We sell household appliances online, and customers in flats keep asking for a window cleaning robot for panes that they can't reach safely.
Robots of this kind come back because they slipped, fell or arrived broken, so please design against those three.

1. Volume is 60,000 a year. Aim for a works cost of 45 US dollars without the carton.
2. The maker moulds and assembles small household appliances. A mould may have one side action at most, and assembly is by hand, with no fitting or adjusting.
3. It works on upright household glass of any thickness, wet or dry, in a frame or frameless. On a frameless pane it must notice the edge by itself and stay on.
4. It may be 240 mm square and 120 mm high off the glass, and weigh 1.5 kg empty, to suit narrow panes and our parcel size.
5. It climbs at 50 mm/s or more with full tanks, and wipes to within 10 mm of a straight frame.
6. It carries 100 ml of cleaning liquid and wets the glass ahead of it, driving forwards or backwards.
7. It runs on our 24 V, 72 W adapter, by a locking 5.5 x 2.1 mm barrel plug. The lead is long: allow for 21 V inside the robot.
8. If the mains fail, it stays on the glass for at least 15 minutes.
9. It has a 4 m safety rope, whose anchorage bears a 600 N jerk.
10. Customers put it on and take it off with one hand. The grip must bear a push of 150 N.
11. It survives a 0.8 m drop in its carton. It arrives assembled, and the customer changes the wiping material without tools.
12. It starts with one button and speaks its faults, because few people read instructions.

## Design

**What has to stay on the glass**

With 100 ml aboard I plan for 1.4 kg, so the weight is 14 N. I take friction as 0.5 for rubber on wet glass and 0.3 for wet cloth; both need testing. The other load cases are 150 N on the grip, 600 N in the rope, a supply at 21 V, and no supply at all.

**Decisions**

1. **Suction from one central fan.** Magnets would need a second body inside the room, matched to the pane's thickness, which the brief leaves open. The wiping cloth seals the chamber, so no separate skirt drags on the glass.

2. **Two rubber tracks, not two turning pads.** Two 120 mm pads fill the 240 mm limit. At 4,500 Pa each is pressed on with 51 N. One must hold while the other swings: 0.3 x 51 = 15 N against 14 N of weight. Tracks grip with rubber and leave the cloth to wipe. Cloth lies before and behind them, so their marks are wiped away.

3. **A floating carrier for the cloth.** On a fixed cloth, a thick or wet one would take load off the belts. The carrier floats 1 mm each way on four springs, and a foam seal of 108 x 172 mm joins it to the chassis. About 82 N of suction then pulls on the chassis. Springs take 5 N, seal 6 and feelers 3, which leaves 68 N on the belts: 34 N of grip. The cloth gets about 23 N. Climbing takes 14 + 0.3 x 26 = 22 N, or about 25 N with the belts' own drag.

4. **A 62 mm impeller at 27,000 rpm.** I estimate 4,850 Pa, of which the exhaust takes 350. A 50 mm wheel at that speed would make (50/62)² = 0.65 of the pressure and leave about 2,800 Pa. The belts would then grip with only 18 N. The wheel needs 36 W at its shaft; a motor that draws up to 50 W gives about 40 W there, or 40 / 2,827 = 14 mN m.

5. **Damp air is led away from the electrics.** A closed duct leads it through the floor into a channel 16 mm wide and 3 mm deep, which opens at the right edge behind the track. A little may still get in beside the right gearbox; whether the boards need lacquer against it has to be tested.

6. **Worm drive, so no brake.** The worm's lead angle is 4.8 degrees. Greased brass on acetal, at a friction of about 0.1, locks below 5.7, so a stopped robot shouldn't creep down. The margin is small and the fan shakes the gears, so this needs a test. The ratio is 45 x 39 / 11 = 160.
   - Need: 12.5 N per track on a 15.9 mm pitch radius is 0.20 N m.
   - Supply: 8 N mm x 160 x 0.38 is 0.49 N m from a brushed 6 W motor. It is cheaper than a brushless one, and the cost aim decides.
   - Speed: 7,000 / 160 is 44 rpm; at 100 mm of belt a turn that is 73 mm/s.
   - Structure: at a peak of 0.8 N m, belt and gear pull the drive pulley's axle with up to 50 + 73 N. Over 20 mm that bends the 4 mm pin with 123 x 20 / 4 / 6.3 = 98 MPa.

7. **One track unit, used twice.** The left one is the right one turned half round, so one set of moulds serves both. Its ears stand 102 mm apart, and I expect that distance to scatter by about 0.4 mm either way between case and chassis. One ear has round holes; the other has slots 1 mm longer than wide. Every pair then goes together without fitting.

8. **Corner units for both kinds of pane.** A light sensor sees little of clean glass, so a sprung feeler touches it. It drops 2.2 mm over an edge and opens an optical switch halfway. The edge is then still 30 mm from the suction chamber, 0.4 seconds at 73 mm/s. Round each feeler turns a 19 mm roller, which stands 1.3 mm proud of the body and runs along frames. The motors' current shows that a frame is reached.

9. **Spray without pumps.** Each end has a tank for 50 ml; about 23 cm² of plan by 26 mm of depth leaves room to spare. A felt wick wets two piezo mesh discs from any corner of the tank, so the robot's heading doesn't matter. The nozzles sit in recesses, out of harm in a parcel.

10. **A fixed handle on a central pedestal.** A folding one would save height that the brief doesn't ask for, and add a hinge to break. The hollow pedestal also gives the fan's lead room above the motor. Eighteen spokes under the dish lead the load to six screws.

11. **Rope on the shell, not on a clip.** The eye lies at the root of an 8 mm post, between its webs and a socket of the chassis, with a steel screw through it. The post shears on both sides of the eye: 600 / (2 x 46) = 6.5 MPa. Over the 4.6 mm between webs and socket it bends with 600 x 4.6 / 4 / 50 = 14 MPa; ABS yields at about 40.

12. **A small pack for power cuts.** Four 14500 cells hold 7.4 Wh. With the fan held at 2,700 Pa the robot draws 23 W and can bear 0.5 x 36 + 0.3 x 18 = 23 N.

**Making it at 60,000 a year**

- Shell, dish, chassis, carrier, fan housing, tanks and bezels: ABS, injection moulded. Walls are mostly 2 mm, with draft on the long faces.
- Handle base and fan cover: PC-ABS, moulded.
- Track cases and gear lids: glass-filled nylon, moulded. Track case, gear lid and tanks have one slide each, the tanks for the ports in their outer wall; no other mould needs any.
- Pulleys, idlers, rollers and feelers: moulded acetal. The worm wheel is moulded, then hobbed.
- Worms are turned brass, and pinion shafts are turned and hobbed stainless steel.
- Belts: EPDM pressed over an aramid cord. Fill plugs and service cover: pressed silicone.
- Seals, cloth, hook tape and wicks: cut on steel-rule dies.
- Bought: motors, the fan's wheel (welded and balanced), battery, bushes, axles, atomisers, speaker, sensors, grommets, rope and screws.

**Leads**

The motors don't travel in the body, so no lead inside has to follow a joint. Each ends in a plug on one main board. The three leads of the top have 75 mm of slack, so they are plugged in with the top raised.

**Assembly**

1. Build both track units, the fan unit and the welded tanks on the bench.
2. Snap the rollers on the chassis; add feelers, springs, caps and edge boards.
3. Screw in tanks, fan and track units, then battery and main board.
4. Build the top with handle, speaker, rope and lead. Plug it in and close it with eight screws from below.
5. Fit springs and carrier, then press the cloth on its hook tape.

For service, the cloth is peeled off and the carrier's four screws are undone; the eight screws of the top lie behind it.

**Check against the brief**

1. Cost: not costed, so the 45 dollars stay open; quotes for the bought parts are needed before release. Shared track and corner units, brushed drive motors, pumpless spray and mostly ABS serve it.
2. Moulds: met, one slide at most. Assembly: met, as the fan's wheel is bought welded and balanced. Welded by the maker, it would have to be balanced by nicking two rims, which needs a station. Pressed on 0.01 mm off centre, its 15 g would pull at the shaft with 0.015 x 0.00001 x 2,827² = 1.2 N, which the motor's ball bearings can take. What the balancing adds to its price has to be asked, and whether it still runs true once pressed on the motor's shaft has to be tested.
3. Grip on wet and dry glass and edge sensing: to be tested. Wound for 24 V, the fan motor would make only about 4,500 x (21 / 24)² = 3,450 Pa at 21 V, so 24 N of grip against 14 + 0.3 x 23 = 21 N needed. It is therefore wound to reach its 27,000 rpm at 21 V, and the controller holds it to that speed at 24 V. That gives 34 N of grip against 22; the weight of the hanging lead and rope eats into the margin.
4. Size: met, 215 mm over the rollers and 105 mm high. Mass: met by estimate, 1.3 kg.
5. Speed: 73 mm/s at 24 V; at 21 V to be tested. Wiping: met, 6.5 mm from a straight frame. About 30 mm across each corner stays unwiped.
6. Liquid: met, 100 ml, with nozzles at both ends. How well their mist wets the glass is to be tested, as they lean toward it by only 10 degrees.
7. Supply: to be measured, as it passes only just: 2.8 A of the adapter's 3 at work, at 21 V. The charger's 0.4 A would make that 3.2 A, so the charger pauses whenever the tracks run. Spray pauses too when a track needs more, and the fan is held to 1.9 A: with both tracks at their limit that makes 1.9 + 2 x 0.53 = 3.0 A. At 21 V this hold gives the fan 40 W instead of 45, so about 4,150 Pa and 31 N of grip. As the pack doesn't charge at work, fan and tracks start only on a full one, over an hour's wait from empty (0.5 Ah at 0.5 A); until then the speaker says that the robot is charging.
8. Power cut: 7.4 / 23 h = 19 minutes on a fresh pack; to be tested. Worn below 78% it misses the 15 minutes, so its life has to be worked out.
9. Rope: 4 m, met. Anchorage: to be drop tested. The post bears the jerk by hand sum; the shell round it and the chassis's socket aren't worked out, and must be before release.
10. Grip: about 10 MPa in the handle base with the 150 N at 35 mm behind the centre. A push at the very tail bends it 3.5 times as much, 35 MPa where PC-ABS yields at about 50; that and the dish are to be tested, and the shallower end behind the ribs worked out. One hand: fingers have at least 23 mm under the handle, and the button is on top; to be tried.
11. Carton drop: to be tested, once the carton is designed; it isn't in the model yet. Arrives assembled, cloth without tools: met.
12. Button and speaker: both drawn. The software that starts the robot and speaks its faults still has to be written; whether the speaker is heard above the fan has to be tested.

design.py (build123d, millimetres) builds the pieces and their assembly, and ends with product, the parts list, where each made piece names the folder of its shop programs. Part 1 of 3:

FILE: design.py
"""Square tracked window cleaning robot. The glass is z = 0 and the speaker end is +y."""
from functools import cache
from math import acos, atan2, cos, degrees, hypot, pi, radians, sin, sqrt, tan

from build123d import *


# Moulding
WALL, RIB = 2, 1.3
DRAFT = 1
FINE_DRAFT = 0.6  # ribs, bosses and bores
CORE_DRAFT = 0.55  # long pins and teeth
# Thread-forming screws 2.9 and 2.2: boss, pilot hole, clearance hole and room for the head
BOSS, PILOT, CLEAR, HEAD_ROOM = 6, 2.3, 3.2, 6.4
SMALL_BOSS, SMALL_PILOT, SMALL_CLEAR, SMALL_HEAD_ROOM = 4.4, 1.7, 2.5, 4.8
# Ultrasonic welds: height, root and flank angle of the energy director. The pieces are drawn standing on it, before it melts
DIRECTOR_H, DIRECTOR_W, DIRECTOR_FLANK = 0.35, 0.9, 38

# Levels above the glass
PILE_TOP, PAD_TOP = 2, 8
CARRIER_Z, CARRIER_TOP, CARRIER_RIM = 9, 11, 12.7
FLOOR_Z, FLOOR_TOP = 14, 17
SEAT_Z = 24.5  # chassis bosses under tanks and tracks
EAVES_Z = 50
CREST_Z = 70
HEIGHT = 105

# Shell, ring and dish
BODY, BODY_R = 212.4, 8
EAVES, EAVES_R = 210.4, 12
CREST_R = 91.4
RING_R, RING_W, RING_PLAY = 90, 2.3, 0.45
LEDGE_Z, LEDGE_R = 57, 78.5
RING_Z = LEDGE_Z + WALL
SKIRT_Z = RING_Z + 1.5
DISH_R, DISH_LOW, DISH_RIM = RING_R - RING_W - RING_PLAY, 64, 69.6
DISH_FLAT = 31
DISH_SCREWS = [(83 * cos(radians(a)), 83 * sin(radians(a))) for a in range(0, 360, 60)]
SPEAKER_Y, SPEAKER_D, SPEAKER_Z = 65.4, 20, 62.3
SPEAKER_HOLES = [(0, 1, 2), (3, 6, 1.6), (6.1, 12, 1.2)]  # ring radius, count, hole
GROMMET_D, GROMMET_L, GROMMET_TUBE = 9.5, 10, 12.5  # the open bore passes the lead's XH plug, 9.3 across its corners
ROPE_GROMMET, LEAD_GROMMET = (-89.3, -82.7, 50.2), (-73.4, -82.7, 54.7)
ROPE_POST = (-93, -62)
OUTER_TOWERS = [(-93, 62), (93, -62), (93, 62)]
INNER_X, INNER_Y = 61, 58  # these towers hang the floor on the shell against the suction
DUCT_TOWER, DUCT_TOWER_CORE = (INNER_X, -72), 65.5  # beyond the exhaust duct; its boss is cored up to the shoulder, which would sink
PLAIN_TOWERS = OUTER_TOWERS + [(-INNER_X, -INNER_Y), (-INNER_X, INNER_Y), (INNER_X, INNER_Y)]
TOWERS = PLAIN_TOWERS + [DUCT_TOWER]
TOWER_TOP = 48
# The rope's eye lies at the root of a post of the shell, between its webs and a socket of the chassis; a steel screw runs through the post.
# A fall's 600 N shear it on both sides of the eye with 7 MPa, and bend it with 14
ROPE_POST_D, ROPE_POST_Z, ROPE_SOCKET_TOP, ROPE_WEB_Z, ROPE_WEB = 8, 35, 38, 42.6, 1.6
DISH_RIBS, DISH_RIB_Z, DISH_RIB_R, DISH_HOOP_R = 18, 55.5, 76, 48

# Pedestal, handle and button
PEDESTAL_FOOT, PEDESTAL_HEAD = (46, 49, 16), (35, 38, 12)  # width, length, corner radius
HANDLE_L, HANDLE_W, HANDLE_Y = 122, 43, -15.4
HANDLE_Z, HANDLE_SEAM = 91, 98
HANDLE_SCREWS = [(x, y) for x in (-11.5, 11.5) for y in (-10, 10)]
TAIL_SCREWS, TAIL_SEAT = [(-9, -57), (9, -57)], 94
WIRE_HOLE = (0, -10)
HANDLE_RIBS = [(6.2, -52, -4), (11.5, -52, -13.6), (16.3, -55, 22)]  # x, and y from end to end; they carry a hand's 150 N on the overhang
BUTTON_Y, BUTTON_D, DIMPLE_D = 24.5, 18.3, 22.5
BUTTON_STOP, BUTTON_TRAVEL = 100.7, 0.7
BUTTON_BOARD_Z, BUTTON_BOARD = 94.9, (16, 45, 19.5)  # width, length, middle
BUTTON_BOARD_SCREWS = [(0, BUTTON_Y - 14.5), (0, BUTTON_Y + 14.2)]
BOARD_T = 1.6
SWITCH_Z, SWITCH_H = BUTTON_BOARD_Z + BOARD_T, 4.7  # the button holds the 5 mm switch 0.3 into its 1 mm of travel

# Underside
CLOTH, HEM = 210, 4
OPENING = (102, 123, 9)
NOTCH_X, NOTCH_Y = 74, 45.5
CLOTH_CORNER = (81, 85, 91)  # where the cut corner leaves the edge, and its two bends
CARRIER = 211.4
CARRIER_SLOT, CARRIER_SLOT_AT = (1.5, 5), (83.5, 98)  # two beside each roller
CARRIER_GATE = (0, 73)  # pip that takes the sprue
CARRIER_FLOAT = 1  # each way; it takes up the thickness of a new, wet or washed cloth
WINDOW_X, WINDOW_Y = (78, 98.8), 43
# The carrier floats on four springs. Its seal lies over the middle of the cloth's ends, so that of the 94 N of suction (4500 Pa) 82 act on the chassis.
# Springs (5 N), seal (6 N) and the other 12 press the cloth with 23 N, the feelers take 3, and the belts keep 68 whatever the cloth's thickness
SEAL, SEAL_W, SEAL_T, SEAL_Z = (108, 172, 11), 3.4, 5, CARRIER_TOP - 0.7  # centre line, width, free thickness and seat
GUIDES = [(x, y) for x in (-68, 68) for y in (-82, 82)]
GUIDE_D, GUIDE_Z, GUIDE_ROOF, GUIDE_ROOM, GUIDE_FLANGE = 5.8, 11.9, 26, 12, 8
GUIDE_PLAY = 0.65  # on the diameter; the four cups stay free however the two mouldings shrink
CUP_D, CUP_TOP = 11.2, GUIDE_Z + CARRIER_FLOAT + 1.5
CARRIER_SPRING_D, CARRIER_WIRE, CARRIER_FITTED = 8.5, 0.5, GUIDE_ROOF - CUP_TOP
INTAKE_R, INTAKE_Z, INTAKE_SEAT = 33.8, 12, 15
INTAKE_HOLE, INTAKE_FIRST, INTAKE_STEP, INTAKE_COUNTS = 2.3, 3.5, 4.4, (5, 11, 17, 23, 29, 35)
NECK_X, NECK_Y, NECK_W, NECK_L, NECK_Z = -42.7, 30.5, 16.6, 29, 13.6
PORT_Y, STUD_Y, PORT_D, STUD_D = 35.5, 23.3, 8, 3
PLUG_SEAT, PORT_L, STUD_L = 15.2, 4.5, 2.5
SERVICE_X = 43.7
LAMPS, TAP_Y, COVER_Y = (16.6, 50), 43.4, 30.3
PIPE_D, PIPE_SEAT, PIPE_TOP = 3, 23, 39.5  # light pipes from two lamps under the main board
TAP_SEAT, TAP_TOP, TUBE_D, TUBE_L = 28, 36.8, 5, 7.5  # the chimney that holds the pressure sensor's tube
COVER, COVER_HOLE, COVER_DEPTH = (11, 13), (7, 9), 0.8
VENTS = [(x, 62) for x in range(-81, -68, 4)]  # dry air for the fan motor, far from the exhaust
# Floor ribs, as x and y from end to end
BEAM_TOP, BEAM_W, UNDER_DUCT = 33, 1.6, (-68.5, -31.5)
BEAMS = [(51, 51, UNDER_DUCT[1], 76), (51, 51, -76, UNDER_DUCT[0]), (-26, INNER_X, INNER_Y, INNER_Y), (-26, -26, 30, 76), (-26, -26, -75, -30), (-26, 35.5, -75, -75), (35.5, 35.5, -75, -58)]
DUCT_BEAM = ((35.5, -62), DUCT_TOWER)
LOW_RIBS = [(36, 75, 0, 0), (-75, -36, 0, 0), (-12, -12, 34, 76), (12, 12, 34, 76), (38, 38, -58, -16), (51, 51, *UNDER_DUCT), (51, 75, 47, 47), (-75, -56, 47, 47), (-75, -56, -47, -47)]

# Corner units; s runs from the feeler's axis toward the middle of the robot
CORNER = 98
ROLLER_D, ROLLER_Z, ROLLER_H, ROLLER_BORE = 19, 6, 7.7, 14.6
POST_D, POST_BORE, POST_Z, BARB_R, BARB_Z = 14.2, 11.1, 5.3, 7.8, 6.9
FEELER_D, FEELER_FLOOR, FEELER_DROP, FEELER_LIFT = 11.1, 3.4, 2.2, 1.3
FEELER_NOSE, FEELER_RAMP = 3, 38  # over its whole drop the dome meets the pane's edge at 38 degrees or less, and rides back up to a friction of 0.4
STEM_S, STEM_D, STEM_TOP = 7.2, 2.6, 31.5  # a second guide in the cap, 22 above the first: the flag rocks by less than 0.2
CAP_Z, SENSOR_S, SENSOR_BEAM = 31, 16, 8.2
FLAG_Z, FLAG_TOP, FLAG_T = FLOOR_TOP + FEELER_DROP, CAP_Z + WALL - SENSOR_BEAM + FEELER_DROP / 2, 1.6  # it clears the beam at half the drop
CAP_SCREWS = [(SENSOR_S, -12), (SENSOR_S, 12)]
EDGE_BOARD, EDGE_BOARD_T, EDGE_PLUG_S = (19, 32, 19.5), 1.2, 25  # length, width, middle
SPRING_D, SPRING_WIRE, SPRING_FITTED = 6, 0.4, CAP_Z - FEELER_FLOOR

# Right track unit; the left one is the same unit turned half round
TRACK_X, BELT_W, BELT_R, AXLE_Y = 88.5, 16, 17.5, 25.2
# The belt's cords hold its 200 mm pitch line. The axles stand 0.4 wider: 0.3 takes up their play, and 0.1 tensions the cords (EA 15 kN) to 15 N
AXLE_Z, BELT_Y, CORD_T, CORD_W = BELT_R, 25, 0.8, 14
GROOVES = 45
BELT_PITCH, PULLEY_TEETH, PULLEY_R = 5, 20, 15.5  # T5 profile
PULLEY_TIP = PULLEY_R + 0.1  # at the flange; the teeth's draft brings them to size under the middle of the belt
PULLEY_X, PULLEY_W, PULLEY_BORE, AXLE_D, AXLE_SEAT = 80.3, 17.3, 4.2, 4, 4.1
APRON_X, APRON_R = (78.3, 80.1), 14.7  # closes the mouth of the drive pulley over its inner teeth
HOOD_X, HOOD_Y, HOOD_Z, HOOD_TOP = (77, 100.3), 46, 12.3, 39
TRACK_SCREWS = [(x, y) for x in (83, 94.5) for y in (-51, 51)]
TRACK_DOWELS, DOWEL_D = [(88.75, y) for y in (-51, 51)], 2.8
EAR_SLOT = 1  # the holes of the ear at the idler's end are so much longer than wide, for the shrinkage of case and chassis
SPUR_M, PINION_TEETH, RING_TEETH, SHIFT = 0.6, 11, 39, 0.4
WORM_M, WORM_D, WHEEL_TEETH, WORM_L, WORM_NECK, WORM_HUB = 0.5, 6, 45, 10, 3, 4.2
MOTOR_SHAFT, MOTOR_FLAT, GRUB_AT = 2, 0.75, WORM_L / 2 + WORM_NECK + WORM_HUB / 2
WORM_LEAD, WORM_ROOT, WORM_GROOVE = pi * WORM_M, WORM_D - 2.5 * WORM_M, 0.4
WORM_NOSE, WORM_TAIL, WORM_NECK_D = 2.2, 0.6, WORM_ROOT - 0.35
WORM_ENDS = (-WORM_L / 2 - WORM_NECK - WORM_HUB - WORM_TAIL, WORM_L / 2 + WORM_NOSE)
# A flanged bush at each end of the worm sets its centre distance and takes its thrust; y of their seats' faces
WORM_BUSHES, WORM_BUSH_SEAT, WORM_BUSH_L = (-AXLE_Y - WORM_ENDS[0] + 1.1, -AXLE_Y - WORM_ENDS[1] - 1.1), 4.95, 3
PINION_Z = AXLE_Z + SPUR_M * (RING_TEETH - PINION_TEETH) / 2
WORM_Z = PINION_Z + (WORM_M * WHEEL_TEETH + WORM_D) / 2
WHEEL_X, WHEEL_W, WHEEL_BACKLASH, LID_X, BUSH_X = 64.5, 4, 0.01, 60, 72
CASE_BUSH_SEAT, LID_BUSH_SEAT = 8.9, 7.9  # press seats of the 9 and 8 mm bushes
MOTOR_Y, MOTOR_D, MOTOR_L, MOTOR_HOLES, MOTOR_WALL = -6.5, 24.4, 30.8, 17, 2  # 370 motor face
GEARBOX_Y, GEARBOX_Z = (-40.7, -6.7), (HOOD_Z, 54)
LID_SCREWS = [(-38, 15), (-9.4, 15), (-38, 51.3), (-14.5, 51.3)]  # y, z
LID_DOWELS, LID_DOWEL_D = [(-26, 51.3), (-9.4, 23)], 2
SHAFT_X, JOURNAL_D, JOURNAL_L, SHAFT_D, SHAFT_L, PINION_L = 55.6, 3.96, 5.5, 4.96, 21.6, 9.8
FLAT, FLAT_L = 2.1, 9.7
PINION_D = SPUR_M * (PINION_TEETH + 2 + 2 * SHIFT)

# Fan
# At 27000 rpm the blades' tips run at 86 m/s; with a slip of 0.84, 4.6 l/s and 70% they give 4850 Pa, of which the exhaust takes 350
IMPELLER_D, BLADES, BLADE_T, EYE_D, EYE_GAP = 62, 11, 1.2, 24, 0.35
VOLUTE_R, TONGUE_X = 32.5, 24
DUCT = [(VOLUTE_R + 6, -22.5), (55.5, -43.2), (74, -43.2), (74, -64), (53, -64), (TONGUE_X, -28)]  # leads the damp air out of the housing, past the electrics
EXHAUST, EXHAUST_AT, EXHAUST_R = (16.4, 19.2), (65.2, -53.8), 2  # through the floor, outside the chamber seal
EXHAUST_FLARE, EXHAUST_SEAT, EXHAUST_GASKET_T = 1.5, 2.5, 1.5  # chamfer under the port, and width and free thickness of its gasket
# A channel in the floor takes the exhaust to the right edge, and stays open with the carrier on its upper stops
CHANNEL_Y, CHANNEL_SLANT, CHANNEL_TOP = (-70.5, -54.5), 7, FLOOR_TOP + WALL
FAN_Z, FAN_TOP = 20, 35
SHROUD_Z, DISC_Z, DISC_TOP, BALANCE_RIM = 23.2, 30, 32.3, 0.7
FAN_SCREWS, MOUNT_D, MOUNT_WAIST, MOUNT_FLANGE = [(-19, 38.5), (26, 36), (45.5, -20), (-19.5, -35.5)], 8, 5.5, 1.5
COVER_SCREWS = [(-37.2, 1.5), (5, 38.4), (41.7, 2), (3, -35.6), (70, -67.2)]
FAN_MOTOR_D, FAN_MOTOR_L, FAN_JOURNAL, FAN_SHAFT, FAN_FLAT, FAN_THREAD = 28, 25, 4, 3, 1.2, 5
FAN_MOTOR_SCREWS = [(9 * cos(radians(a)), 9 * sin(radians(a))) for a in (90, 210, 330)]
FAN_MOTOR_VENTS, FAN_VENT_D = [(-x, -y) for x, y in FAN_MOTOR_SCREWS], 2.5  # the low pressure behind the impeller draws cooling air through the motor

# Front tank and nozzles; the rear tank is its mirror image
NOZZLE_X, NOZZLE_Y, NOZZLE_Z, NOZZLE_TILT = 33, 101.3, 34.3, 10
RECESS_W, RECESS_H, RECESS_R = 100, 20.8, 9
ATOMISER_D, ATOMISER_H, TANK_FACE = 19, 3.8, -5.2
BEZEL_PINS = [(-57, -3), (57, -3)]
WING_X = 61
TANK_Z, TANK_TOP, TANK_T = 18, 46, 1.5
TANK_X, TANK_Y, LEG_X, LEG_Y = 51.3, 78, -34.1, 15
TANK_VENT = (0, 86)
WICK, WICK_Z, WICK_Y, WICK_TIP, WICK_END = 5, 32.6, 88.5, 97.7, 21.5  # square section, underside, back of the bar, and y of its tongues and of its tail
WICK_RESTS = [(12, WICK_Y + WICK / 2), (NECK_X, 52)]
TANK_SCREWS = [(NECK_X, 7.5), (-57.5, 70), (42, 72)]
NOZZLES = Plane((0, NOZZLE_Y, NOZZLE_Z), x_dir=(-1, 0, 0), z_dir=(0, cos(radians(NOZZLE_TILT)), -sin(radians(NOZZLE_TILT))))

# Main board, battery and cord clamp
MAIN_BOARD_Z, MAIN_BOARD_X, MAIN_BOARD_Y, MAIN_BOARD_HOLE = 41, (-31, 50.5), (-38, 76), 32
MAIN_BOARD_SCREWS = [(-26, 61), (45, 61), (45.5, -8), (-26, -29.5)]
MAIN_BOARD_PINS, BOARD_PIN_D = [(12, 65), (-26, 32)], 2.6  # they enter before the pressure sensor meets its tube
# The three tall plugs have 9 mm and more above them: the supply's and the battery's between two spokes of the dish, the fan's under the hollow pedestal
SOCKETS = {"supply": (-26, -15), "battery": (-12, -33.5), "fan": (0, -20.5), "left motor": (-26, -2), "right motor": (45, 29.5),
           "rear left edge": (-26, 11.5), "front left edge": (-26, 49), "front right edge": (34, 72), "rear right edge": (43, -33.5),
           "front nozzles": (-12, 72), "rear nozzles": (26, -34), "speaker": (22, 72), "button": (0, 21)}
BATTERY, BATTERY_AT = (53, 30, 30), (4.5, -56.5)
BATTERY_SCREWS, BATTERY_POST = [(BATTERY_AT[0] + x, BATTERY_AT[1]) for x in (-32, 32)], 40
BAR_Z = FLOOR_TOP + BATTERY[2] + 2
CLAMP_AT, CLAMP_Z, CLAMP_GAP, LEAD_D, ROPE_D = (-72.5, -67), 44, 2.8, 3.5, 4  # the clamp hangs in the shell, so the top is wired on the bench
CLAMP_SCREWS, CLAMP_CORES = [(CLAMP_AT[0] + x, CLAMP_AT[1]) for x in (-6.5, 6.5)], (61, 65.5)  # cored up to the wall, which would sink

CORNERS = [Rot(0, 0, a) * Pos(-CORNER, -CORNER) * Rot(0, 0, 45) for a in (0, 90, 180, 270)]
SIDES = [Rot(0, 0, 0), Rot(0, 0, 180)]


# ---------------------------------------------------------------- sketches and features
def rounded(width, length, radius=0, spots=((0, 0),), angle=0):
    with BuildSketch() as s:
        with Locations(*spots):
            if radius:
                RectangleRounded(width, length, radius, rotation=angle)
            else:
                Rectangle(width, length, rotation=angle)
    return s.sketch


def span(x0, x1, y0, y1, radius=0):
    return rounded(abs(x1 - x0), abs(y1 - y0), radius, [((x0 + x1) / 2, (y0 + y1) / 2)])


def bar(start, end, width):
    (x0, y0), (x1, y1) = start[:2], end[:2]
    return rounded(hypot(x1 - x0, y1 - y0), width, 0, [((x0 + x1) / 2, (y0 + y1) / 2)], degrees(atan2(y1 - y0, x1 - x0)))


def discs(d, spots=((0, 0),), bore=0):
    with BuildSketch() as s:
        with Locations(*spots):
            Circle(d / 2)
            if bore:
                Circle(bore / 2, mode=Mode.SUBTRACT)
    return s.sketch


def outline(*points, radius=0):
    """A closed outline; a pair of points (through, end) in the list is an arc."""
    with BuildSketch() as s:
        with BuildLine():
            here = points[0]
            for point in points[1:]:
                if isinstance(point[0], tuple):
                    ThreePointArc(here, *point)
                    here = point[1]
                else:
                    Line(here, point)
                    here = point
            if hypot(here[0] - points[0][0], here[1] - points[0][1]) > 1e-6:
                Line(here, points[0])
        make_face()
        if radius:
            fillet(s.vertices(), radius)
    return s.sketch


def polar(radius, angle):
    return radius * cos(radians(angle)), radius * sin(radians(angle))


def placed(places, spots):
    return [tuple((place * Pos(*spot)).position)[:2] for place in places for spot in spots]


def prism(sketch, z0, z1, angle=0, on=Plane.XY):
    """The sketch at z0, extruded to z1 and narrowing by the draft angle on its way."""
    way, solids = (0, 0, 1 if z1 > z0 else -1), []
    for face in sketch.faces():
        with BuildPart(mode=Mode.PRIVATE) as p:
            extrude(Pos(0, 0, z0) * face, amount=abs(z1 - z0), dir=way)
            if angle:
                draft([f for f in p.faces() if f.bounding_box().size.Z > 0.001], Plane((0, 0, z0), z_dir=way), angle)
        solids.append(on.location * p.solid())
    return solids


def pad(sketch, z0, z1, angle=0, on=Plane.XY):
    add(prism(sketch, z0, z1, angle, on))


def cut(sketch, z0, z1, angle=0, on=Plane.XY):
    add(prism(sketch, z0, z1, angle, on), mode=Mode.SUBTRACT)


def turn(profile, at=(0, 0), mode=Mode.ADD):
    """Revolves a profile of (radius, z) about an upright axis."""
    revolve(Pos(*at) * (Plane.XZ * profile), Axis((*at, 0), (0, 0, 1)), mode=mode)


def bosses(spots, root, tip, floor, small=False, on=Plane.XY):
    """Screw bosses from root to tip, cored from the tip to floor."""
    pad(discs(SMALL_BOSS if small else BOSS, spots), tip, root, -FINE_DRAFT, on)
    cut(discs(SMALL_PILOT if small else PILOT, spots), tip, floor, CORE_DRAFT, on)


def wells(spots, mouth, bottom, small=False):
    """Cups that sink a screw's head from the face at mouth; bottom is the cup's far side."""
    room, seat = SMALL_HEAD_ROOM if small else HEAD_ROOM, bottom + (WALL if mouth > bottom else -WALL)
    pad(discs(room + 3, spots), bottom, mouth, -DRAFT)
    cut(discs(room, spots), seat, mouth, -DRAFT)
    cut(discs(SMALL_CLEAR if small else CLEAR, spots), seat, bottom)


def director(ring, z, way):
    """The ridge that melts in an ultrasonic weld; ring is its root, which lies at z."""
    pad(ring, z, z + way * DIRECTOR_H, DIRECTOR_FLANK)


def gear(module, teeth, tip, root, shift=0, backlash=0):
    """Involute teeth of 20 degrees; the first points along +x."""
    pitch = module * teeth / 2
    base = pitch * cos(radians(20))
    involute = lambda r: degrees(tan(acos(base / r)) - acos(base / r)) if r > base else 0
    half = lambda r: degrees((module * (pi / 2 + 2 * shift * tan(radians(20))) - backlash) / (2 * pitch)) + involute(pitch) - involute(r)
    middle, points = (tip + root) / 2, [polar(root, -half(root))]
    for k in range(teeth):
        a = 360 * k / teeth
        points += [(polar(middle, a - half(middle)), polar(tip, a - half(tip))), polar(tip, a + half(tip)),
                   (polar(middle, a + half(middle)), polar(root, a + half(root))), polar(root, a + 360 / teeth - half(root))]
    return outline(*points[:-1])


# ---------------------------------------------------------------- shell, dish and handle
@cache
def shell_form(inset=0):
    """Walls, and shoulders that blend from the square eaves to the round crest."""
    eaves_z, side, corner = EAVES_Z - 0.6 * inset, EAVES - 2 * inset, EAVES_R - inset
    bend = 45 * (pi * corner / 2) / (side - 2 * corner + pi * corner / 2)
    radius = CREST_R - 0.6 * inset
    arcs = [arc for a in (45, 135, 225, 315) for arc in ((polar(radius, a), polar(radius, a + bend)), (polar(radius, a + 45), polar(radius, a + 90 - bend)))]
    crest = Wire([Edge.make_three_point_arc(start[1], *arc) for start, arc in zip(arcs[-1:] + arcs, arcs)])
    foot = rounded(BODY - 2 * inset, BODY - 2 * inset, BODY_R - inset)
    with BuildPart() as p:
        loft([Pos(0, 0, FLOOR_TOP) * foot.face(), Pos(0, 0, eaves_z) * rounded(side, side, corner).face(), Pos(0, 0, CREST_Z - 0.85 * inset) * Face(crest)], ruled=True)
        if not inset:
            fillet([e for e in p.edges() if abs(e.center().Z - eaves_z) < 0.01], 3)
    return p.part


def bezel_outline(grow=0):
    """Seen along the nozzles: round shoulders, and a skirt that reaches the chassis."""
    x, y, r = RECESS_W / 2 + WALL + grow, RECESS_H / 2 + WALL + grow, RECESS_R + WALL + grow
    bend = r * (1 - sqrt(0.5))
    return outline((x + 0.5, -22), (x, y - r), ((x - bend, y - bend), (x - r, y)), (r - x, y), ((bend - x, y - bend), (-x, y - r)), (-x - 0.5, -22))


def bezel_notches(reach=15):
    return [side * s for side in SIDES for s in prism(bezel_outline(0.1), -3, reach, on=NOZZLES)]


def make_shell():
    with BuildPart() as room:
        add(shell_form(WALL))
        cut(discs(2 * (RING_R + RING_PLAY + WALL)), LEDGE_Z, CREST_Z, -DRAFT)
        cut(discs(BOSS, TOWERS), TOWER_TOP, CREST_Z, -FINE_DRAFT)
        # Rope post; its webs lead the load to the wall, the shoulder and the grommet's tube
        x, y = ROPE_POST
        cut(discs(ROPE_POST_D, [ROPE_POST]), ROPE_POST_Z, CREST_Z, -FINE_DRAFT)
        cut(bar((-BODY / 2, y), (x + 8, y), ROPE_WEB) + bar((x, y), (x, y + 14), ROPE_WEB), ROPE_WEB_Z, CREST_Z, -FINE_DRAFT)
        cut(bar(ROPE_POST, ROPE_GROMMET, ROPE_WEB), ROPE_GROMMET[2], CREST_Z, -FINE_DRAFT)
        for x, y, z in (ROPE_GROMMET, LEAD_GROMMET):
            cut(discs(GROMMET_TUBE, [(x, y)]), z, CREST_Z, -DRAFT)
        # Saddle of the cord clamp
        cut(discs(BOSS, CLAMP_SCREWS) + bar(*CLAMP_SCREWS, 1.5), CLAMP_Z, CREST_Z, -FINE_DRAFT)
    with BuildPart() as p:
        add(shell_form())
        add(room.part, mode=Mode.SUBTRACT)
        cut(discs(2 * (RING_R + RING_PLAY)), RING_Z, CREST_Z + 1, -FINE_DRAFT)
        cut(discs(2 * LEDGE_R), LEDGE_Z, RING_Z)
        cut(discs(CLEAR, DISH_SCREWS), LEDGE_Z, RING_Z)
        cut(discs(PILOT, PLAIN_TOWERS), TOWER_TOP, TOWER_TOP + 8.1)
        cut(discs(PILOT, [DUCT_TOWER]), TOWER_TOP, DUCT_TOWER_CORE, CORE_DRAFT)
        cut(discs(PILOT, [ROPE_POST]), ROPE_POST_Z, TOWER_TOP + 8.1, CORE_DRAFT)
        for screw, top in zip(CLAMP_SCREWS, CLAMP_CORES):
            cut(discs(PILOT, [screw]), CLAMP_Z, top, CORE_DRAFT)
        for x, y, z in (ROPE_GROMMET, LEAD_GROMMET):
            cut(discs(GROMMET_D, [(x, y)]), z, CREST_Z, -FINE_DRAFT)
        add(bezel_notches(), mode=Mode.SUBTRACT)
    return p.part


def make_trim_ring():
    inner, top = RING_R - RING_W, CREST_Z - 0.6
    with BuildPart() as p:
        turn(outline((inner - 1.5, RING_Z), (RING_R, RING_Z), (RING_R - 0.12, top), (inner + 0.05, top), (inner - 0.07, SKIRT_Z), (inner - 1.5, SKIRT_Z)))
    return p.part


def dish_level(r):
    return DISH_LOW + (DISH_RIM - DISH_LOW) * ((r - DISH_FLAT) / (DISH_R - DISH_FLAT)) ** 2


def dish_form(inset=0):
    edge, level = DISH_R - 0.15 - 0.9 * inset, lambda r: dish_level(r) - inset
    with BuildPart() as p:
        turn(outline((0, SKIRT_Z), (edge + 0.15, SKIRT_Z), (edge, level(edge)), ((SPEAKER_Y, level(SPEAKER_Y)), (DISH_FLAT, level(DISH_FLAT))), (0, level(DISH_FLAT))))
        sections = [(PEDESTAL_FOOT, DISH_LOW - inset - 0.2), (PEDESTAL_HEAD, HANDLE_Z - inset)]
        loft([Pos(0, 0, z) * rounded(w - 2 * inset, l - 2 * inset, r - inset).face() for (w, l, r), z in sections], ruled=True)
        if not inset:
            fillet([e for e in p.edges() if abs(e.center().Z - DISH_LOW) < 0.01 and e.length < 50], WALL)
            fillet([e for e in p.edges().filter_by(GeomType.CIRCLE) if abs(e.center().Z - level(edge)) < 0.01], 0.6)
    return p.part


def dish_ribs():
    """A hub under the pedestal, spokes and a hoop carry the handle's load out to the screws"""
    (w, l, r), root, middle = PEDESTAL_FOOT, RIB + 0.15, lambda radius: (radius, dish_level(radius) - WALL / 2)
    with BuildSketch() as plan:
        with PolarLocations(DISH_RIB_R / 2 + 10, DISH_RIBS):
            Rectangle(DISH_RIB_R - 10, root)
        add(discs(2 * DISH_HOOP_R + root, bore=2 * DISH_HOOP_R - root) + rounded(w - 0.4, l - 0.4, r - 0.2))
        add(rounded(w - 3.4, l - 3.4, r - 1.7), mode=Mode.SUBTRACT)
    with BuildPart() as p:
        pad(plan.sketch, DISH_RIM - 1, DISH_RIB_Z, FINE_DRAFT)
        turn(outline((0, DISH_RIB_Z), (DISH_FLAT, DISH_RIB_Z), (DISH_RIB_R, RING_Z), middle(DISH_RIB_R), middle(DISH_HOOP_R + 6), middle(DISH_FLAT), (0, DISH_LOW - WALL / 2)), mode=Mode.INTERSECT)
    return p.part


def make_dish():
    speaker = [(0, SPEAKER_Y)]
    with BuildPart() as room:
        add(dish_form(WALL))
        for x, y in DISH_SCREWS:
            cut(rounded(2 * BOSS, BOSS, BOSS / 2 - 0.1, [(x * (1 + BOSS / 2 / hypot(x, y)), y * (1 + BOSS / 2 / hypot(x, y)))], degrees(atan2(y, x))), RING_Z, CREST_Z, -DRAFT)
        cut(discs(SPEAKER_D + 3.2, speaker, bore=SPEAKER_D - 2), SKIRT_Z, CREST_Z, -DRAFT)
    with BuildPart() as p:
        add(dish_form())
        add(room.part, mode=Mode.SUBTRACT)
        add(dish_ribs())
        bosses(DISH_SCREWS, SKIRT_Z, RING_Z, RING_Z + 8.1)
        cut(discs(SPEAKER_D + 0.2, speaker), SKIRT_Z, SPEAKER_Z)
        for radius, count, hole in SPEAKER_HOLES:
            cut(discs(hole, placed([Pos(*speaker[0])], [polar(radius, 90 + 360 * k / count) for k in range(count)])), SPEAKER_Z, CREST_Z)
        cut(discs(CLEAR, HANDLE_SCREWS) + discs(8, [WIRE_HOLE]), HANDLE_Z - WALL, HANDLE_Z)
    return p.part


def handle_form(profile):
    """A half section of (distance from the centre line, z), run along both sides and round both ends."""
    run = HANDLE_L - HANDLE_W
    with BuildPart() as p:
        for side in SIDES:
            section = Pos(0, HANDLE_Y) * side * Pos(0, run / 2) * (Plane.XZ * profile)
            extrude(section, amount=run, dir=(side * Pos(0, -1)).position)
            revolve(section, Axis((Pos(0, HANDLE_Y) * side * Pos(0, run / 2)).position, (0, 0, 1)), 180)
    return p.part


def cap_form(inset=0):
    r, top, shoulder = HANDLE_W / 2 - 1.2 * inset, HEIGHT - inset, HEIGHT - 2.2 - 0.7 * inset
    return handle_form(outline((0, HANDLE_SEAM), (r, HANDLE_SEAM), (r - 0.06, shoulder - 2), ((r - 0.6, shoulder - 0.7), (r - 1.9, shoulder)),
                               (((r + 1.1) / 2, top - 0.6), (3, top)), (0, top)))


def base_form(inset=0):
    r, z, bend = HANDLE_W / 2 - 1.2 * inset, HANDLE_Z + inset, 4 - inset
    return handle_form(outline((0, z), (r - bend - 0.1, z), ((r - 0.1 - 0.3 * bend, z + 0.28 * bend), (r - 0.1, z + 0.96 * bend)), (r, HANDLE_SEAM), (0, HANDLE_SEAM)))


def handle_rim(inset):
    with BuildSketch() as s:
        with Locations((0, HANDLE_Y)):
            SlotOverall(HANDLE_L - 2 * inset, HANDLE_W - 2 * inset, rotation=90)
    return s.sketch


def make_handle_base():
    with BuildPart() as ribs:
        add([rib for x, y0, y1 in HANDLE_RIBS for side in (-x, x) for rib in prism(span(side - 0.7, side + 0.7, y0, y1), HANDLE_Z + WALL, HEIGHT, FINE_DRAFT)])
        add(cap_form(WALL) + base_form(WALL), mode=Mode.INTERSECT)  # the cap rests on them
    with BuildPart() as p:
        add(base_form())
        add(base_form(WALL), mode=Mode.SUBTRACT)
        pad(handle_rim(1.3) - handle_rim(1.2 * WALL), HANDLE_SEAM, HANDLE_SEAM + 1.2)
        add(ribs.part)
        wells(TAIL_SCREWS, HANDLE_Z, TAIL_SEAT + WALL, small=True)
        cut(discs(CLEAR, HANDLE_SCREWS) + discs(8, [WIRE_HOLE]), HANDLE_Z, HANDLE_Z + WALL)
    return p.part


def make_handle_cap():
    button = (0, BUTTON_Y)
    with BuildPart() as p:
        add(cap_form())
        add(cap_form(WALL), mode=Mode.SUBTRACT)
        cut(handle_rim(1.15), HANDLE_SEAM, HANDLE_SEAM + 1.4)
        bosses(HANDLE_SCREWS, HEIGHT - 1.8, HANDLE_Z + WALL, HEIGHT - 2.4)
        bosses(TAIL_SCREWS, HEIGHT - 1.5, TAIL_SEAT + WALL, HEIGHT - 2.4, small=True)
        bosses(BUTTON_BOARD_SCREWS, HEIGHT - 1.9, SWITCH_Z, HEIGHT - 3, small=True)
        pad(discs(DIMPLE_D, [button]), BUTTON_STOP, HEIGHT - 1.5)
        r = BUTTON_D / 2 + 0.2
        turn(outline((0, BUTTON_STOP), (r, BUTTON_STOP), (r, HEIGHT - 1.8), (DIMPLE_D / 2 + 0.4, HEIGHT + 0.1), (0, HEIGHT + 0.1)), button, Mode.SUBTRACT)
        cut(span(r - 1, r + 3, BUTTON_Y - 1, BUTTON_Y + 1), BUTTON_STOP, BUTTON_STOP + 1.6)  # keyway for the button
    return p.part


def make_button():
    r, top, flange = BUTTON_D / 2, HEIGHT - 0.5, BUTTON_STOP - 1.1
    with BuildPart() as p:
        turn(outline((0, SWITCH_Z + SWITCH_H), (1.3, SWITCH_Z + SWITCH_H), (1.4, top - 1.8), (r - 1.5, top - 2.1), (r - 1.4, flange), (r + 1.4, flange), (r + 1.4, BUTTON_STOP),
                     (r, BUTTON_STOP), (r - 0.05, top - 0.9), (r - 0.5, top - 0.4), ((r / 2, top - 0.1), (1, top)), (0, top)))
        pad(span(r - 0.5, r + 1.2, -0.75, 0.75), BUTTON_STOP, BUTTON_STOP + 1.4)
        # The lamp shines through this thinned groove
        cut(discs(9.2, [(0, -0.4)], bore=7.8) - span(-2, 2, 0, 6) + span(-0.35, 0.35, 0.8, 5.4), top - 0.4, top)
    return p.part


def make_button_board():
    width, length, middle = BUTTON_BOARD
    with BuildPart() as p:
        pad(rounded(width, length, 6, [(0, middle)]) - discs(SMALL_CLEAR, BUTTON_BOARD_SCREWS), 0, BOARD_T)
    return p.part


# ---------------------------------------------------------------- chassis and cloth
def barb_windows():
    """The mould reaches the barbs through these."""
    windows = rounded(3.4, 1.7, 0, [(0, y) for y in (-POST_D / 2 - 0.45, POST_D / 2 + 0.45)])
    return [corner * s for corner in CORNERS for s in prism(windows, FLOOR_TOP, BARB_Z, FINE_DRAFT)]


def post_slits():
    slit = span(0, POST_D / 2 + 0.3, -FLAG_T / 2 - 0.1, FLAG_T / 2 + 0.1)
    return [corner * s for corner in CORNERS for s in prism(slit, POST_Z, FLOOR_TOP, -FINE_DRAFT)]


def corner_post():
    """A slit journal for the roller, with two barbs; the feeler slides inside."""
    with BuildPart() as p:
        turn(outline((0, POST_Z), (BARB_R - 0.7, POST_Z), (BARB_R, BARB_Z - 0.5), (BARB_R, BARB_Z), (0, BARB_Z)))
        add(prism(rounded(3, 2 * POST_D), POST_Z, BARB_Z), mode=Mode.INTERSECT)
        pad(discs(POST_D), FLOOR_Z, POST_Z, FINE_DRAFT)
    return p.part


def exhaust_port(grow=0):
    return rounded(EXHAUST[0] + 2 * grow, EXHAUST[1] + 2 * grow, EXHAUST_R + grow, [EXHAUST_AT])


def exhaust_channel(grow=0):
    """From under the port, past the track's bosses, and out through the right edge."""
    (width, length), (x, y), (rear, front) = EXHAUST, EXHAUST_AT, CHANNEL_Y
    left, right, head = x - width / 2, x + width / 2, y + length / 2
    with BuildSketch() as s:
        add(outline((left, head), (left, rear), (BODY, rear), (BODY, front), (right + CHANNEL_SLANT, front), (right, front + CHANNEL_SLANT), (right, head)))
        if grow:
            offset(amount=grow, kind=Kind.INTERSECTION)
        fillet(s.vertices(), EXHAUST_R)
    return s.sketch

def make_chassis():
    necks = [(NECK_X, NECK_Y), (NECK_X, -NECK_Y)]
    tank_screws = [(x, y * side) for x, y in TANK_SCREWS for side in (1, -1)]
    lip, (bx, by), (length, width, _) = BODY / 2 - WALL - 0.95, BATTERY_AT, BATTERY
    with BuildPart() as p:
        pad(rounded(BODY, BODY, BODY_R), FLOOR_Z, FLOOR_TOP)
        pad(rounded(1.3, 168, 0, [(-lip, 0), (lip, 0)]) + rounded(22, 1.3, 0, [(x, y) for x in (-73, 73) for y in (-lip, lip)]), FLOOR_TOP, FLOOR_TOP + 2.8, DRAFT)
        pad(exhaust_channel(EXHAUST_SEAT) & rounded(2 * lip, BODY), FLOOR_TOP, CHANNEL_TOP, DRAFT)  # the channel's roof
        # Intake boss
        turn(outline((0, INTAKE_Z), (INTAKE_R - 1.8, INTAKE_Z), (INTAKE_R, FLOOR_Z), (0, FLOOR_Z)))
        turn(outline((0, INTAKE_SEAT), (INTAKE_R - 2.6, INTAKE_SEAT), (INTAKE_R - 0.8, FLOOR_TOP), (0, FLOOR_TOP)), mode=Mode.SUBTRACT)
        # Openings for the track units, the tank necks and the vents
        well = span(HOOD_X[0] - 0.3, HOOD_X[1] + 0.3, -HOOD_Y - 0.3, HOOD_Y + 0.3) + span(LID_X - 4.2, HOOD_X[0], GEARBOX_Y[0] - 0.4, MOTOR_Y + 0.4) + span(BUSH_X - 0.5, HOOD_X[0], AXLE_Y - 4.5, AXLE_Y + 4.5)
        well += rounded(2.8, 7, 0, [(HOOD_X[1], y) for y in (-AXLE_Y, AXLE_Y)])
        cut(well + SIDES[1] * well + rounded(NECK_W + 0.3, NECK_L + 0.3, 2, necks) + rounded(2.6, 18, 1, VENTS), FLOOR_Z, FLOOR_TOP)
        # Chamber roof: finger scoops, label field, service opening, lamps and pressure tap
        cut(rounded(NECK_W, 30, NECK_W / 2 - 0.1, [(NECK_X, y) for y in (-42, 42)]), FLOOR_Z, FLOOR_Z + 0.8)
        cut(outline((-29, 40), (24, 40), (29, 45), (29, 60), (-29, 60)), FLOOR_Z, FLOOR_Z + 0.3)
        cut(rounded(COVER[0] + 0.2, COVER[1] + 0.2, 0.5, [(SERVICE_X, COVER_Y)]), FLOOR_Z, FLOOR_Z + COVER_DEPTH)
        cut(rounded(*COVER_HOLE, 1, [(SERVICE_X, COVER_Y)]), FLOOR_Z, FLOOR_TOP)
        pipes, tap = [(SERVICE_X, y) for y in LAMPS], (SERVICE_X, TAP_Y)
        pad(discs(6.4, pipes), PIPE_SEAT, FLOOR_TOP, -DRAFT)
        pad(discs(TUBE_D + 2.6, [tap]), TAP_TOP, FLOOR_TOP, -FINE_DRAFT)
        cut(discs(PIPE_D + 0.06, pipes), FLOOR_Z, PIPE_SEAT)
        seat = TUBE_D / 2 - 0.05
        turn(outline((0, FLOOR_Z), (0.65, FLOOR_Z), (0.65, FLOOR_TOP), (1.5, FLOOR_TOP), (1.65, TAP_SEAT), (seat, TAP_SEAT), (seat + 0.07, TAP_SEAT + TUBE_L), (seat + 0.6, TAP_TOP), (0, TAP_TOP)), tap, Mode.SUBTRACT)
        # Battery cradle
        pad(rounded(30, 1.3, 0, [(bx + 8, by + y) for y in (-width / 2 - 0.85, width / 2 + 0.85)]) + rounded(1.3, 8, 0, [(bx + x, by + y) for x in (-length / 2 - 0.85, length / 2 + 0.85) for y in (-10, 10)]), FLOOR_TOP, FLOOR_TOP + 8, FINE_DRAFT)
        # Ribs against the suction, gussets of the towers, and room for the scar of the carrier's sprue
        for lines, half, top in ((BEAMS, BEAM_W / 2, BEAM_TOP), (LOW_RIBS, RIB / 2, FAN_Z - 0.3)):
            add([rib for x0, x1, y0, y1 in lines for rib in prism(span(x0 - half, x1 + half, y0 - half, y1 + half), FLOOR_TOP, top, FINE_DRAFT)])
        pad(bar(*DUCT_BEAM, BEAM_W), FLOOR_TOP, BEAM_TOP, FINE_DRAFT)
        pad(rounded(18, RIB, 0, OUTER_TOWERS + [ROPE_POST]), FLOOR_TOP, BEAM_TOP, FINE_DRAFT)
        pad(bar(ROPE_POST, (ROPE_POST[0], ROPE_POST[1] - 12), WALL), FLOOR_TOP, CAP_Z - 1, FINE_DRAFT)
        pad(discs(ROPE_POST_D + 2 * WALL, [ROPE_POST]), ROPE_SOCKET_TOP, FLOOR_TOP, -FINE_DRAFT)
        cut(discs(5, [CARRIER_GATE]), FLOOR_Z, CUP_TOP + CARRIER_FLOAT + 0.3)
        # Bosses
        bosses(tank_screws + placed(SIDES, TRACK_SCREWS), FLOOR_TOP, SEAT_Z, FLOOR_TOP - 0.6)
        bosses(FAN_SCREWS, FLOOR_TOP, FAN_TOP - WALL - MOUNT_FLANGE, FLOOR_TOP)
        bosses(MAIN_BOARD_SCREWS, FLOOR_TOP, MAIN_BOARD_Z, FLOOR_TOP)
        bosses(BATTERY_SCREWS, FLOOR_TOP, BATTERY_POST, FLOOR_TOP)
        bosses(placed(CORNERS, CAP_SCREWS), FLOOR_TOP, CAP_Z, FLOOR_TOP, small=True)
        wells(TOWERS, FLOOR_Z, TOWER_TOP)
        wells([ROPE_POST], FLOOR_Z, ROPE_POST_Z)
        cut(discs(ROPE_POST_D + 0.1, [ROPE_POST]), ROPE_POST_Z, ROPE_SOCKET_TOP, -3)
        # Exhaust channel, and the port in its roof
        cut(exhaust_channel(), FLOOR_Z, FLOOR_TOP)
        cut(exhaust_port(), FLOOR_TOP, CHANNEL_TOP)
        flare, = prism(exhaust_port(EXHAUST_FLARE), FLOOR_TOP, FLOOR_TOP + EXHAUST_FLARE, 45)
        add(flare & prism(exhaust_channel(), FLOOR_Z, CHANNEL_TOP)[0], mode=Mode.SUBTRACT)
        # Dowels of the track units and of the main board
        pad(discs(DOWEL_D, placed(SIDES, TRACK_DOWELS)), SEAT_Z + WALL, FLOOR_TOP, -CORE_DRAFT)
        pad(discs(DOWEL_D, placed(SIDES, TRACK_DOWELS)), SEAT_Z + WALL, SEAT_Z + WALL + 1.2, 20)
        pad(rounded(1.4, 5, 0, MAIN_BOARD_PINS) + discs(BOARD_PIN_D + 0.4, MAIN_BOARD_PINS), MAIN_BOARD_Z, FLOOR_TOP, -CORE_DRAFT)
        pad(discs(BOARD_PIN_D, MAIN_BOARD_PINS), MAIN_BOARD_Z, MAIN_BOARD_Z + 7, 2)
        # Pockets for the carrier's springs, each round a guide pin
        pad(discs(GUIDE_ROOM + 3.2, GUIDES), GUIDE_ROOF + WALL, FLOOR_TOP, -DRAFT)
        cut(discs(GUIDE_ROOM, GUIDES), FLOOR_Z, GUIDE_ROOF, DRAFT)
        pad(discs(GUIDE_D, GUIDES), GUIDE_Z, GUIDE_ROOF, -FINE_DRAFT)
        cut(discs(PILOT, GUIDES), GUIDE_Z, GUIDE_ROOF - 1, CORE_DRAFT)
        # Corner posts
        add([corner * corner_post() for corner in CORNERS])
        cut(discs(POST_BORE, placed(CORNERS, [(0, 0)])), POST_Z, FLOOR_TOP, -FINE_DRAFT)
        add(post_slits() + barb_windows(), mode=Mode.SUBTRACT)
        # Intake grille
        cut(discs(INTAKE_HOLE, [polar(INTAKE_FIRST + ring * INTAKE_STEP, 360 * k / count) for ring, count in enumerate(INTAKE_COUNTS) for k in range(count)]), INTAKE_Z, INTAKE_SEAT)
    return p.part


def make_pad_carrier():
    edge, notch = CARRIER / 2 - 0.75, ROLLER_D / 2 + 2
    window = lambda grow: rounded(WINDOW_X[1] - WINDOW_X[0] + 2 * grow, 2 * (WINDOW_Y + grow), 1 + grow, placed(SIDES, [(sum(WINDOW_X) / 2, 0)]))
    with BuildSketch() as plate:
        Rectangle(CARRIER, CARRIER)
        add(rounded(4 * notch, 4 * notch, notch, [(x, y) for x in (-CORNER - notch, CORNER + notch) for y in (-CORNER - notch, CORNER + notch)]), mode=Mode.SUBTRACT)
        fillet([v for v in plate.vertices() if max(abs(v.X), abs(v.Y)) > edge], 1.5)
        add(rounded(OPENING[0], OPENING[1] + 3, OPENING[2]) + window(0), mode=Mode.SUBTRACT)
        slots = rounded(*CARRIER_SLOT, 0, [(x * CARRIER_SLOT_AT[0], CARRIER_SLOT_AT[1]) for x in (-1, 1)])
        add([Rot(0, 0, a) * slots for a in (0, 90, 180, 270)], mode=Mode.SUBTRACT)
    with BuildPart() as p:
        pad(plate.sketch, CARRIER_Z, CARRIER_TOP)
        pad(window(1.5) - window(0), CARRIER_Z, CARRIER_Z - 0.8)
        # The rim is left out behind the right track, where the exhaust leaves
        pad(rounded(1.5, 168, 0, [(-edge, 0), (edge, 0)]) + rounded(168, 1.5, 0, [(0, -edge), (0, edge)]) - span(CORNER, CARRIER, -CORNER, -HOOD_Y), CARRIER_TOP, CARRIER_RIM, DRAFT)
        # A groove for the chamber seal, and a rib inside it that backs the foam against the suction
        pad(seal_band(1.1, -SEAL_W / 2 - 0.75), CARRIER_TOP, CARRIER_RIM - 0.2, DRAFT)
        cut(seal_band(SEAL_W + 0.4), SEAL_Z, CARRIER_TOP)
        stop = FLOOR_Z - CARRIER_FLOAT
        pad(rounded(1.4, 14, 0, [(x, y) for x in (-40, 40) for y in (-74, 74)]) + rounded(16, 1.4, 0, [(x, y) for x in (-90, 90) for y in (-73, 73)]), CARRIER_TOP, stop, DRAFT)  # upper stops
        pad(rounded(96, RIB, 0, [(0, side * y) for side in (-1, 1) for y in (68, 78, 94)]), CARRIER_TOP, CARRIER_RIM, DRAFT)  # keep the face flat
        # Cups that slide on the chassis's pins: a spring sits on each, and a screw's flange inside is the lower stop
        pad(discs(CUP_D, GUIDES), CUP_TOP, CARRIER_TOP, -DRAFT)
        cut(discs(GUIDE_FLANGE + GUIDE_PLAY, GUIDES), GUIDE_Z + CARRIER_FLOAT, CARRIER_Z, -DRAFT)
        cut(discs(GUIDE_D + GUIDE_PLAY, GUIDES), CARRIER_Z, CUP_TOP)
        pad(discs(3.2, [CARRIER_GATE]), CUP_TOP, CARRIER_TOP, -DRAFT)
    return p.part


def seal_band(width, out=0):
    (w, l, r), outer, inner = SEAL, out + width / 2, out - width / 2
    return rounded(w + 2 * outer, l + 2 * outer, r + outer) - rounded(w + 2 * inner, l + 2 * inner, r + inner)


def coil(d, wire, length):
    with BuildPart() as p:
        pad(discs(d, bore=d - 2 * wire), 0, length)
    return p.part


def make_carrier_spring():
    return coil(CARRIER_SPRING_D, CARRIER_WIRE, CARRIER_FITTED)


def cloth_outline(inset=0):
    edge, (start, near, far), (w, l, r) = CLOTH / 2, CLOTH_CORNER, OPENING
    quarter = [(NOTCH_X, NOTCH_Y), (edge, NOTCH_Y), (edge, start), (far, near), (near, far), (start, edge)]
    half = quarter + [(-x, y) for x, y in reversed(quarter)]
    with BuildSketch() as s:
        add(outline(*half, *[(-x, -y) for x, y in half], radius=5))
        if inset:
            offset(amount=-inset)
        add(rounded(w + 2 * inset, l + 2 * inset, r + inset), mode=Mode.SUBTRACT)
    return s.sketch


def die_cut(sketch, thickness):
    with BuildPart() as p:
        pad(sketch, 0, thickness)
    return p.part


def make_cloth_pile():
    return die_cut(cloth_outline(HEM), PILE_TOP)  # the stitched hem lies farther from the glass than the pile


def make_cloth_pad():
    return die_cut(cloth_outline(), PAD_TOP - PILE_TOP)


def make_hook_tape():
    return die_cut(cloth_outline(1.5) - discs(GUIDE_FLANGE + 1.5, GUIDES), CARRIER_Z - PAD_TOP)


def make_chamber_seal():
    """Soft, semi-closed EPDM foam, 3 kPa at the quarter by which it is squeezed."""
    return die_cut(seal_band(SEAL_W), SEAL_T)


def make_service_cover():
    with BuildPart() as p:
        pad(rounded(*COVER, 0.5), 0, COVER_DEPTH)
        pad(rounded(COVER_HOLE[0] + 0.4, COVER_HOLE[1] + 0.4, 1.2), COVER_DEPTH, FLOOR_TOP - FLOOR_Z)
        pad(rounded(COVER_HOLE[0] + 1, COVER_HOLE[1] + 1, 1.5), FLOOR_TOP - FLOOR_Z, FLOOR_TOP - FLOOR_Z + 1.2, 30)  # bead
        cut(discs(2), 0, 2)
    return p.part


# ---------------------------------------------------------------- corner units
def make_roller():
    r, bore = ROLLER_D / 2, ROLLER_BORE / 2
    step = BARB_Z + 0.1 - ROLLER_Z
    with BuildPart() as p:
        turn(outline((BARB_R + 0.2, 0), (r - 0.5, 0), (r - 0.08, 0.5), (r, ROLLER_H - 0.4), (r, ROLLER_H), (bore + 0.45, ROLLER_H), (bore + 0.08, ROLLER_H - 0.6), (bore, step), (BARB_R + 0.2, step)))
    return p.part


def make_feeler():
    """The dome is a round nose, a short ramp and a shoulder."""
    r, foot = FEELER_D / 2, FEELER_D / 2 - 0.14
    on_arc = lambda centre, radius, angle: (centre[0] + radius * sin(radians(angle)), centre[1] - radius * cos(radians(angle)))
    nose = lambda angle: on_arc((0, FEELER_NOSE), FEELER_NOSE, angle)
    ramp_top = FEELER_DROP + 0.1
    ramp_r = nose(FEELER_RAMP)[0] + (ramp_top - nose(FEELER_RAMP)[1]) / tan(radians(FEELER_RAMP))
    bend = (foot - ramp_r) / (1 - sin(radians(FEELER_RAMP)))
    shoulder = lambda angle: on_arc((foot - bend, ramp_top + bend * cos(radians(FEELER_RAMP))), bend, angle)
    with BuildPart() as p:
        turn(outline((0, 0), (nose(FEELER_RAMP / 2), nose(FEELER_RAMP)), shoulder(FEELER_RAMP), (shoulder(65), shoulder(89)), (r, FLAG_Z), (0, FLAG_Z)))
        pad(span(0, POST_D / 2 - 0.2, -FLAG_T / 2, FLAG_T / 2), FLAG_Z, ROLLER_Z, FINE_DRAFT)  # key in the post's slit
        pad(span(SPRING_D / 2 + 0.7, SENSOR_S + 3, -FLAG_T / 2, FLAG_T / 2), FLAG_Z, FLAG_TOP, FINE_DRAFT)
        pad(discs(STEM_D, [(STEM_S, 0)]), FLAG_Z, STEM_TOP, CORE_DRAFT)
        pad(discs(STEM_D - 0.24, [(STEM_S, 0)]), STEM_TOP, STEM_TOP + 0.6, 30)
        cut(discs(SPRING_D + 0.6), FEELER_FLOOR, FLAG_Z, -FINE_DRAFT)
        cut(discs(3.6), FEELER_FLOOR, FEELER_FLOOR - 0.9, 30)
    return p.part


def make_feeler_spring():
    return coil(SPRING_D, SPRING_WIRE, SPRING_FITTED)


def make_feeler_cap():
    with BuildPart() as p:
        pad(outline((-5.2, 0), (SENSOR_S - 4, -17), (SENSOR_S + 5.6, -17), (SENSOR_S + 5.6, 17), (SENSOR_S - 4, 17), radius=4), CAP_Z, CAP_Z + WALL)
        pad(discs(4.6), CAP_Z, CAP_Z - 7, DRAFT)  # spring guide
        cut(discs(2.2), CAP_Z + WALL, CAP_Z - 5.5, CORE_DRAFT)
        pad(discs(STEM_D + 2.8, [(STEM_S, 0)]), CAP_Z, FLAG_TOP + FEELER_LIFT, DRAFT)  # guide of the feeler's stem, and its upper stop
        cut(discs(STEM_D + 0.05, [(STEM_S, 0)]), FLAG_TOP + FEELER_LIFT, CAP_Z + WALL, -CORE_DRAFT)
        cut(rounded(6.8, 14, 0.5, [(SENSOR_S, 0)]) + discs(SMALL_CLEAR, CAP_SCREWS), CAP_Z, CAP_Z + WALL)
    return p.part


def make_edge_board():
    length, width, middle = EDGE_BOARD
    with BuildPart() as p:
        pad(rounded(length, width, 4, [(middle, 0)]) - discs(SMALL_CLEAR, CAP_SCREWS), 0, EDGE_BOARD_T)
    return p.part


# ---------------------------------------------------------------- track unit
def hood_room():
    with BuildPart() as p:
        pad(span(HOOD_X[0] + WALL, HOOD_X[1] - WALL, WALL - HOOD_Y, HOOD_Y - WALL), HOOD_Z, HOOD_TOP - WALL, FINE_DRAFT)
        fillet(p.edges().group_by(Axis.Z)[-1].filter_by(Axis.X), 10)
    return p.part


def apron():
    with BuildPart() as p:
        pad(span(*APRON_X, -AXLE_Y - APRON_R - 0.3, APRON_R + 0.3 - AXLE_Y), HOOD_TOP - WALL, AXLE_Z - APRON_R - 1, CORE_DRAFT)
        add(prism(discs(2 * APRON_R, [(-AXLE_Y, AXLE_Z)]) + span(-HOOD_Y, 0, AXLE_Z, HOOD_TOP), HOOD_X[0], HOOD_X[1], on=Plane.YZ), mode=Mode.INTERSECT)
    return p.part


def gearbox_outline(side=0, end=0):
    return span(GEARBOX_Y[0] + side, GEARBOX_Y[1] - side, GEARBOX_Z[0] + end, GEARBOX_Z[1] - end, 2.7 - side)


def ear_holes(d, spots):
    """Round at the gearbox's end, which locates the unit; slotted along the track at the idler's end, which only lines it up."""
    with BuildSketch() as s:
        with Locations(*[(x, y) for x, y in spots if y < 0]):
            Circle(d / 2)
        with Locations(*[(x, y) for x, y in spots if y > 0]):
            SlotCenterToCenter(EAR_SLOT, d, rotation=90)
    return s.sketch


def make_track_case():
    inboard, side = HOOD_X[0], Plane.YZ
    axles, pinion = [(-AXLE_Y, AXLE_Z), (AXLE_Y, AXLE_Z)], [(-AXLE_Y, PINION_Z)]
    plan = span(inboard - 1, HOOD_X[1], -HOOD_Y, HOOD_Y)
    with BuildPart() as p:
        # Hood over the belt, with an ear at each end
        pad(plan, SEAT_Z, HOOD_TOP, FINE_DRAFT)
        fillet(p.edges().group_by(Axis.Z)[-1].filter_by(Axis.X), 12)
        pad(plan, SEAT_Z, HOOD_Z, FINE_DRAFT)
        pad(span(inboard - 1, inboard + WALL, *GEARBOX_Y), SEAT_Z, GEARBOX_Z[1], FINE_DRAFT)
        split(bisect_by=side.offset(inboard))
        pad(span(inboard + WALL, HOOD_X[1] - 1.5, -HOOD_Y - 9, HOOD_Y + 9, 3) - ear_holes(CLEAR, TRACK_SCREWS) - ear_holes(DOWEL_D + 0.1, TRACK_DOWELS), SEAT_Z, SEAT_Z + WALL)
        add(hood_room(), mode=Mode.SUBTRACT)
        add(apron())
        # Gear chamber, with a notch that the lid's motor wall closes; it and the pulley's inner teeth are packed with PAO grease for plastics
        pad(gearbox_outline() - gearbox_outline(1.8, 1.5), inboard, LID_X, FINE_DRAFT, side)
        cut(span(MOTOR_Y - MOTOR_WALL - 0.3, MOTOR_Y + 1, WORM_Z - 12.2, WORM_Z + 12.2), LID_X, WHEEL_X + 5.1, FINE_DRAFT, side)
        bosses(LID_SCREWS, inboard, LID_X, inboard - 1, small=True, on=side)
        pad(discs(LID_DOWEL_D + 1.6, LID_DOWELS), LID_X, inboard, -FINE_DRAFT, side)
        pad(discs(LID_DOWEL_D, LID_DOWELS), LID_X, LID_X - WALL, CORE_DRAFT, side)
        pad(discs(LID_DOWEL_D - 0.04, LID_DOWELS), LID_X - WALL, LID_X - WALL - 0.8, 25, side)
        pad(discs(2 * AXLE_D, axles) + discs(12.4, pinion), BUSH_X, inboard, -FINE_DRAFT, side)
        cut(discs(AXLE_SEAT, axles), BUSH_X, HOOD_X[1], on=side)
        cut(discs(CASE_BUSH_SEAT, pinion), BUSH_X, PULLEY_X, on=side)
    return p.part


def make_gear_lid():
    side, pinion = Plane.YZ, [(-AXLE_Y, PINION_Z)]
    back = LID_X - WALL
    with BuildPart() as p:
        pad(gearbox_outline() - discs(SMALL_CLEAR, LID_SCREWS) - discs(LID_DOWEL_D + 0.1, LID_DOWELS), back, LID_X, on=side)
        pad(discs(11.2, pinion), back, LID_X - 6.5, DRAFT, side)
        cut(discs(LID_BUSH_SEAT, pinion), LID_X, LID_X - 5.2, on=side)
        pad(span(MOTOR_Y - MOTOR_WALL, MOTOR_Y + 1, WORM_Z - 12.1, WORM_Z + 12.1), back, WHEEL_X + 5, FINE_DRAFT, side)
        for y0, y1 in ((WORM_BUSHES[0], MOTOR_Y - 1), (WORM_BUSHES[1], WORM_BUSHES[1] - WORM_BUSH_L)):
            pad(span(y0, y1, WORM_Z - 4.4, WORM_Z + 4.4), LID_X, WHEEL_X + 4.4, CORE_DRAFT, side)
        split(bisect_by=Plane.XZ.offset(-MOTOR_Y))
        add(motor_holes(), mode=Mode.SUBTRACT)
    return p.part


def motor_holes():
    """One pin cores both bush seats in line. The motor's pilot and screws have play, so that it lines up on its shaft."""
    worm, screws = [(WHEEL_X, WORM_Z)], [(WHEEL_X, WORM_Z + z) for z in (-MOTOR_HOLES / 2, MOTOR_HOLES / 2)]
    holes = ((discs(6.6, worm), WORM_BUSHES[0] + WORM_BUSH_L), (discs(WORM_BUSH_SEAT, worm), WORM_BUSHES[1] - WORM_BUSH_L), (discs(CLEAR, screws), MOTOR_Y - MOTOR_WALL))
    return [hole for sketch, end in holes for hole in prism(sketch, -MOTOR_Y, -end, on=Plane.XZ)]
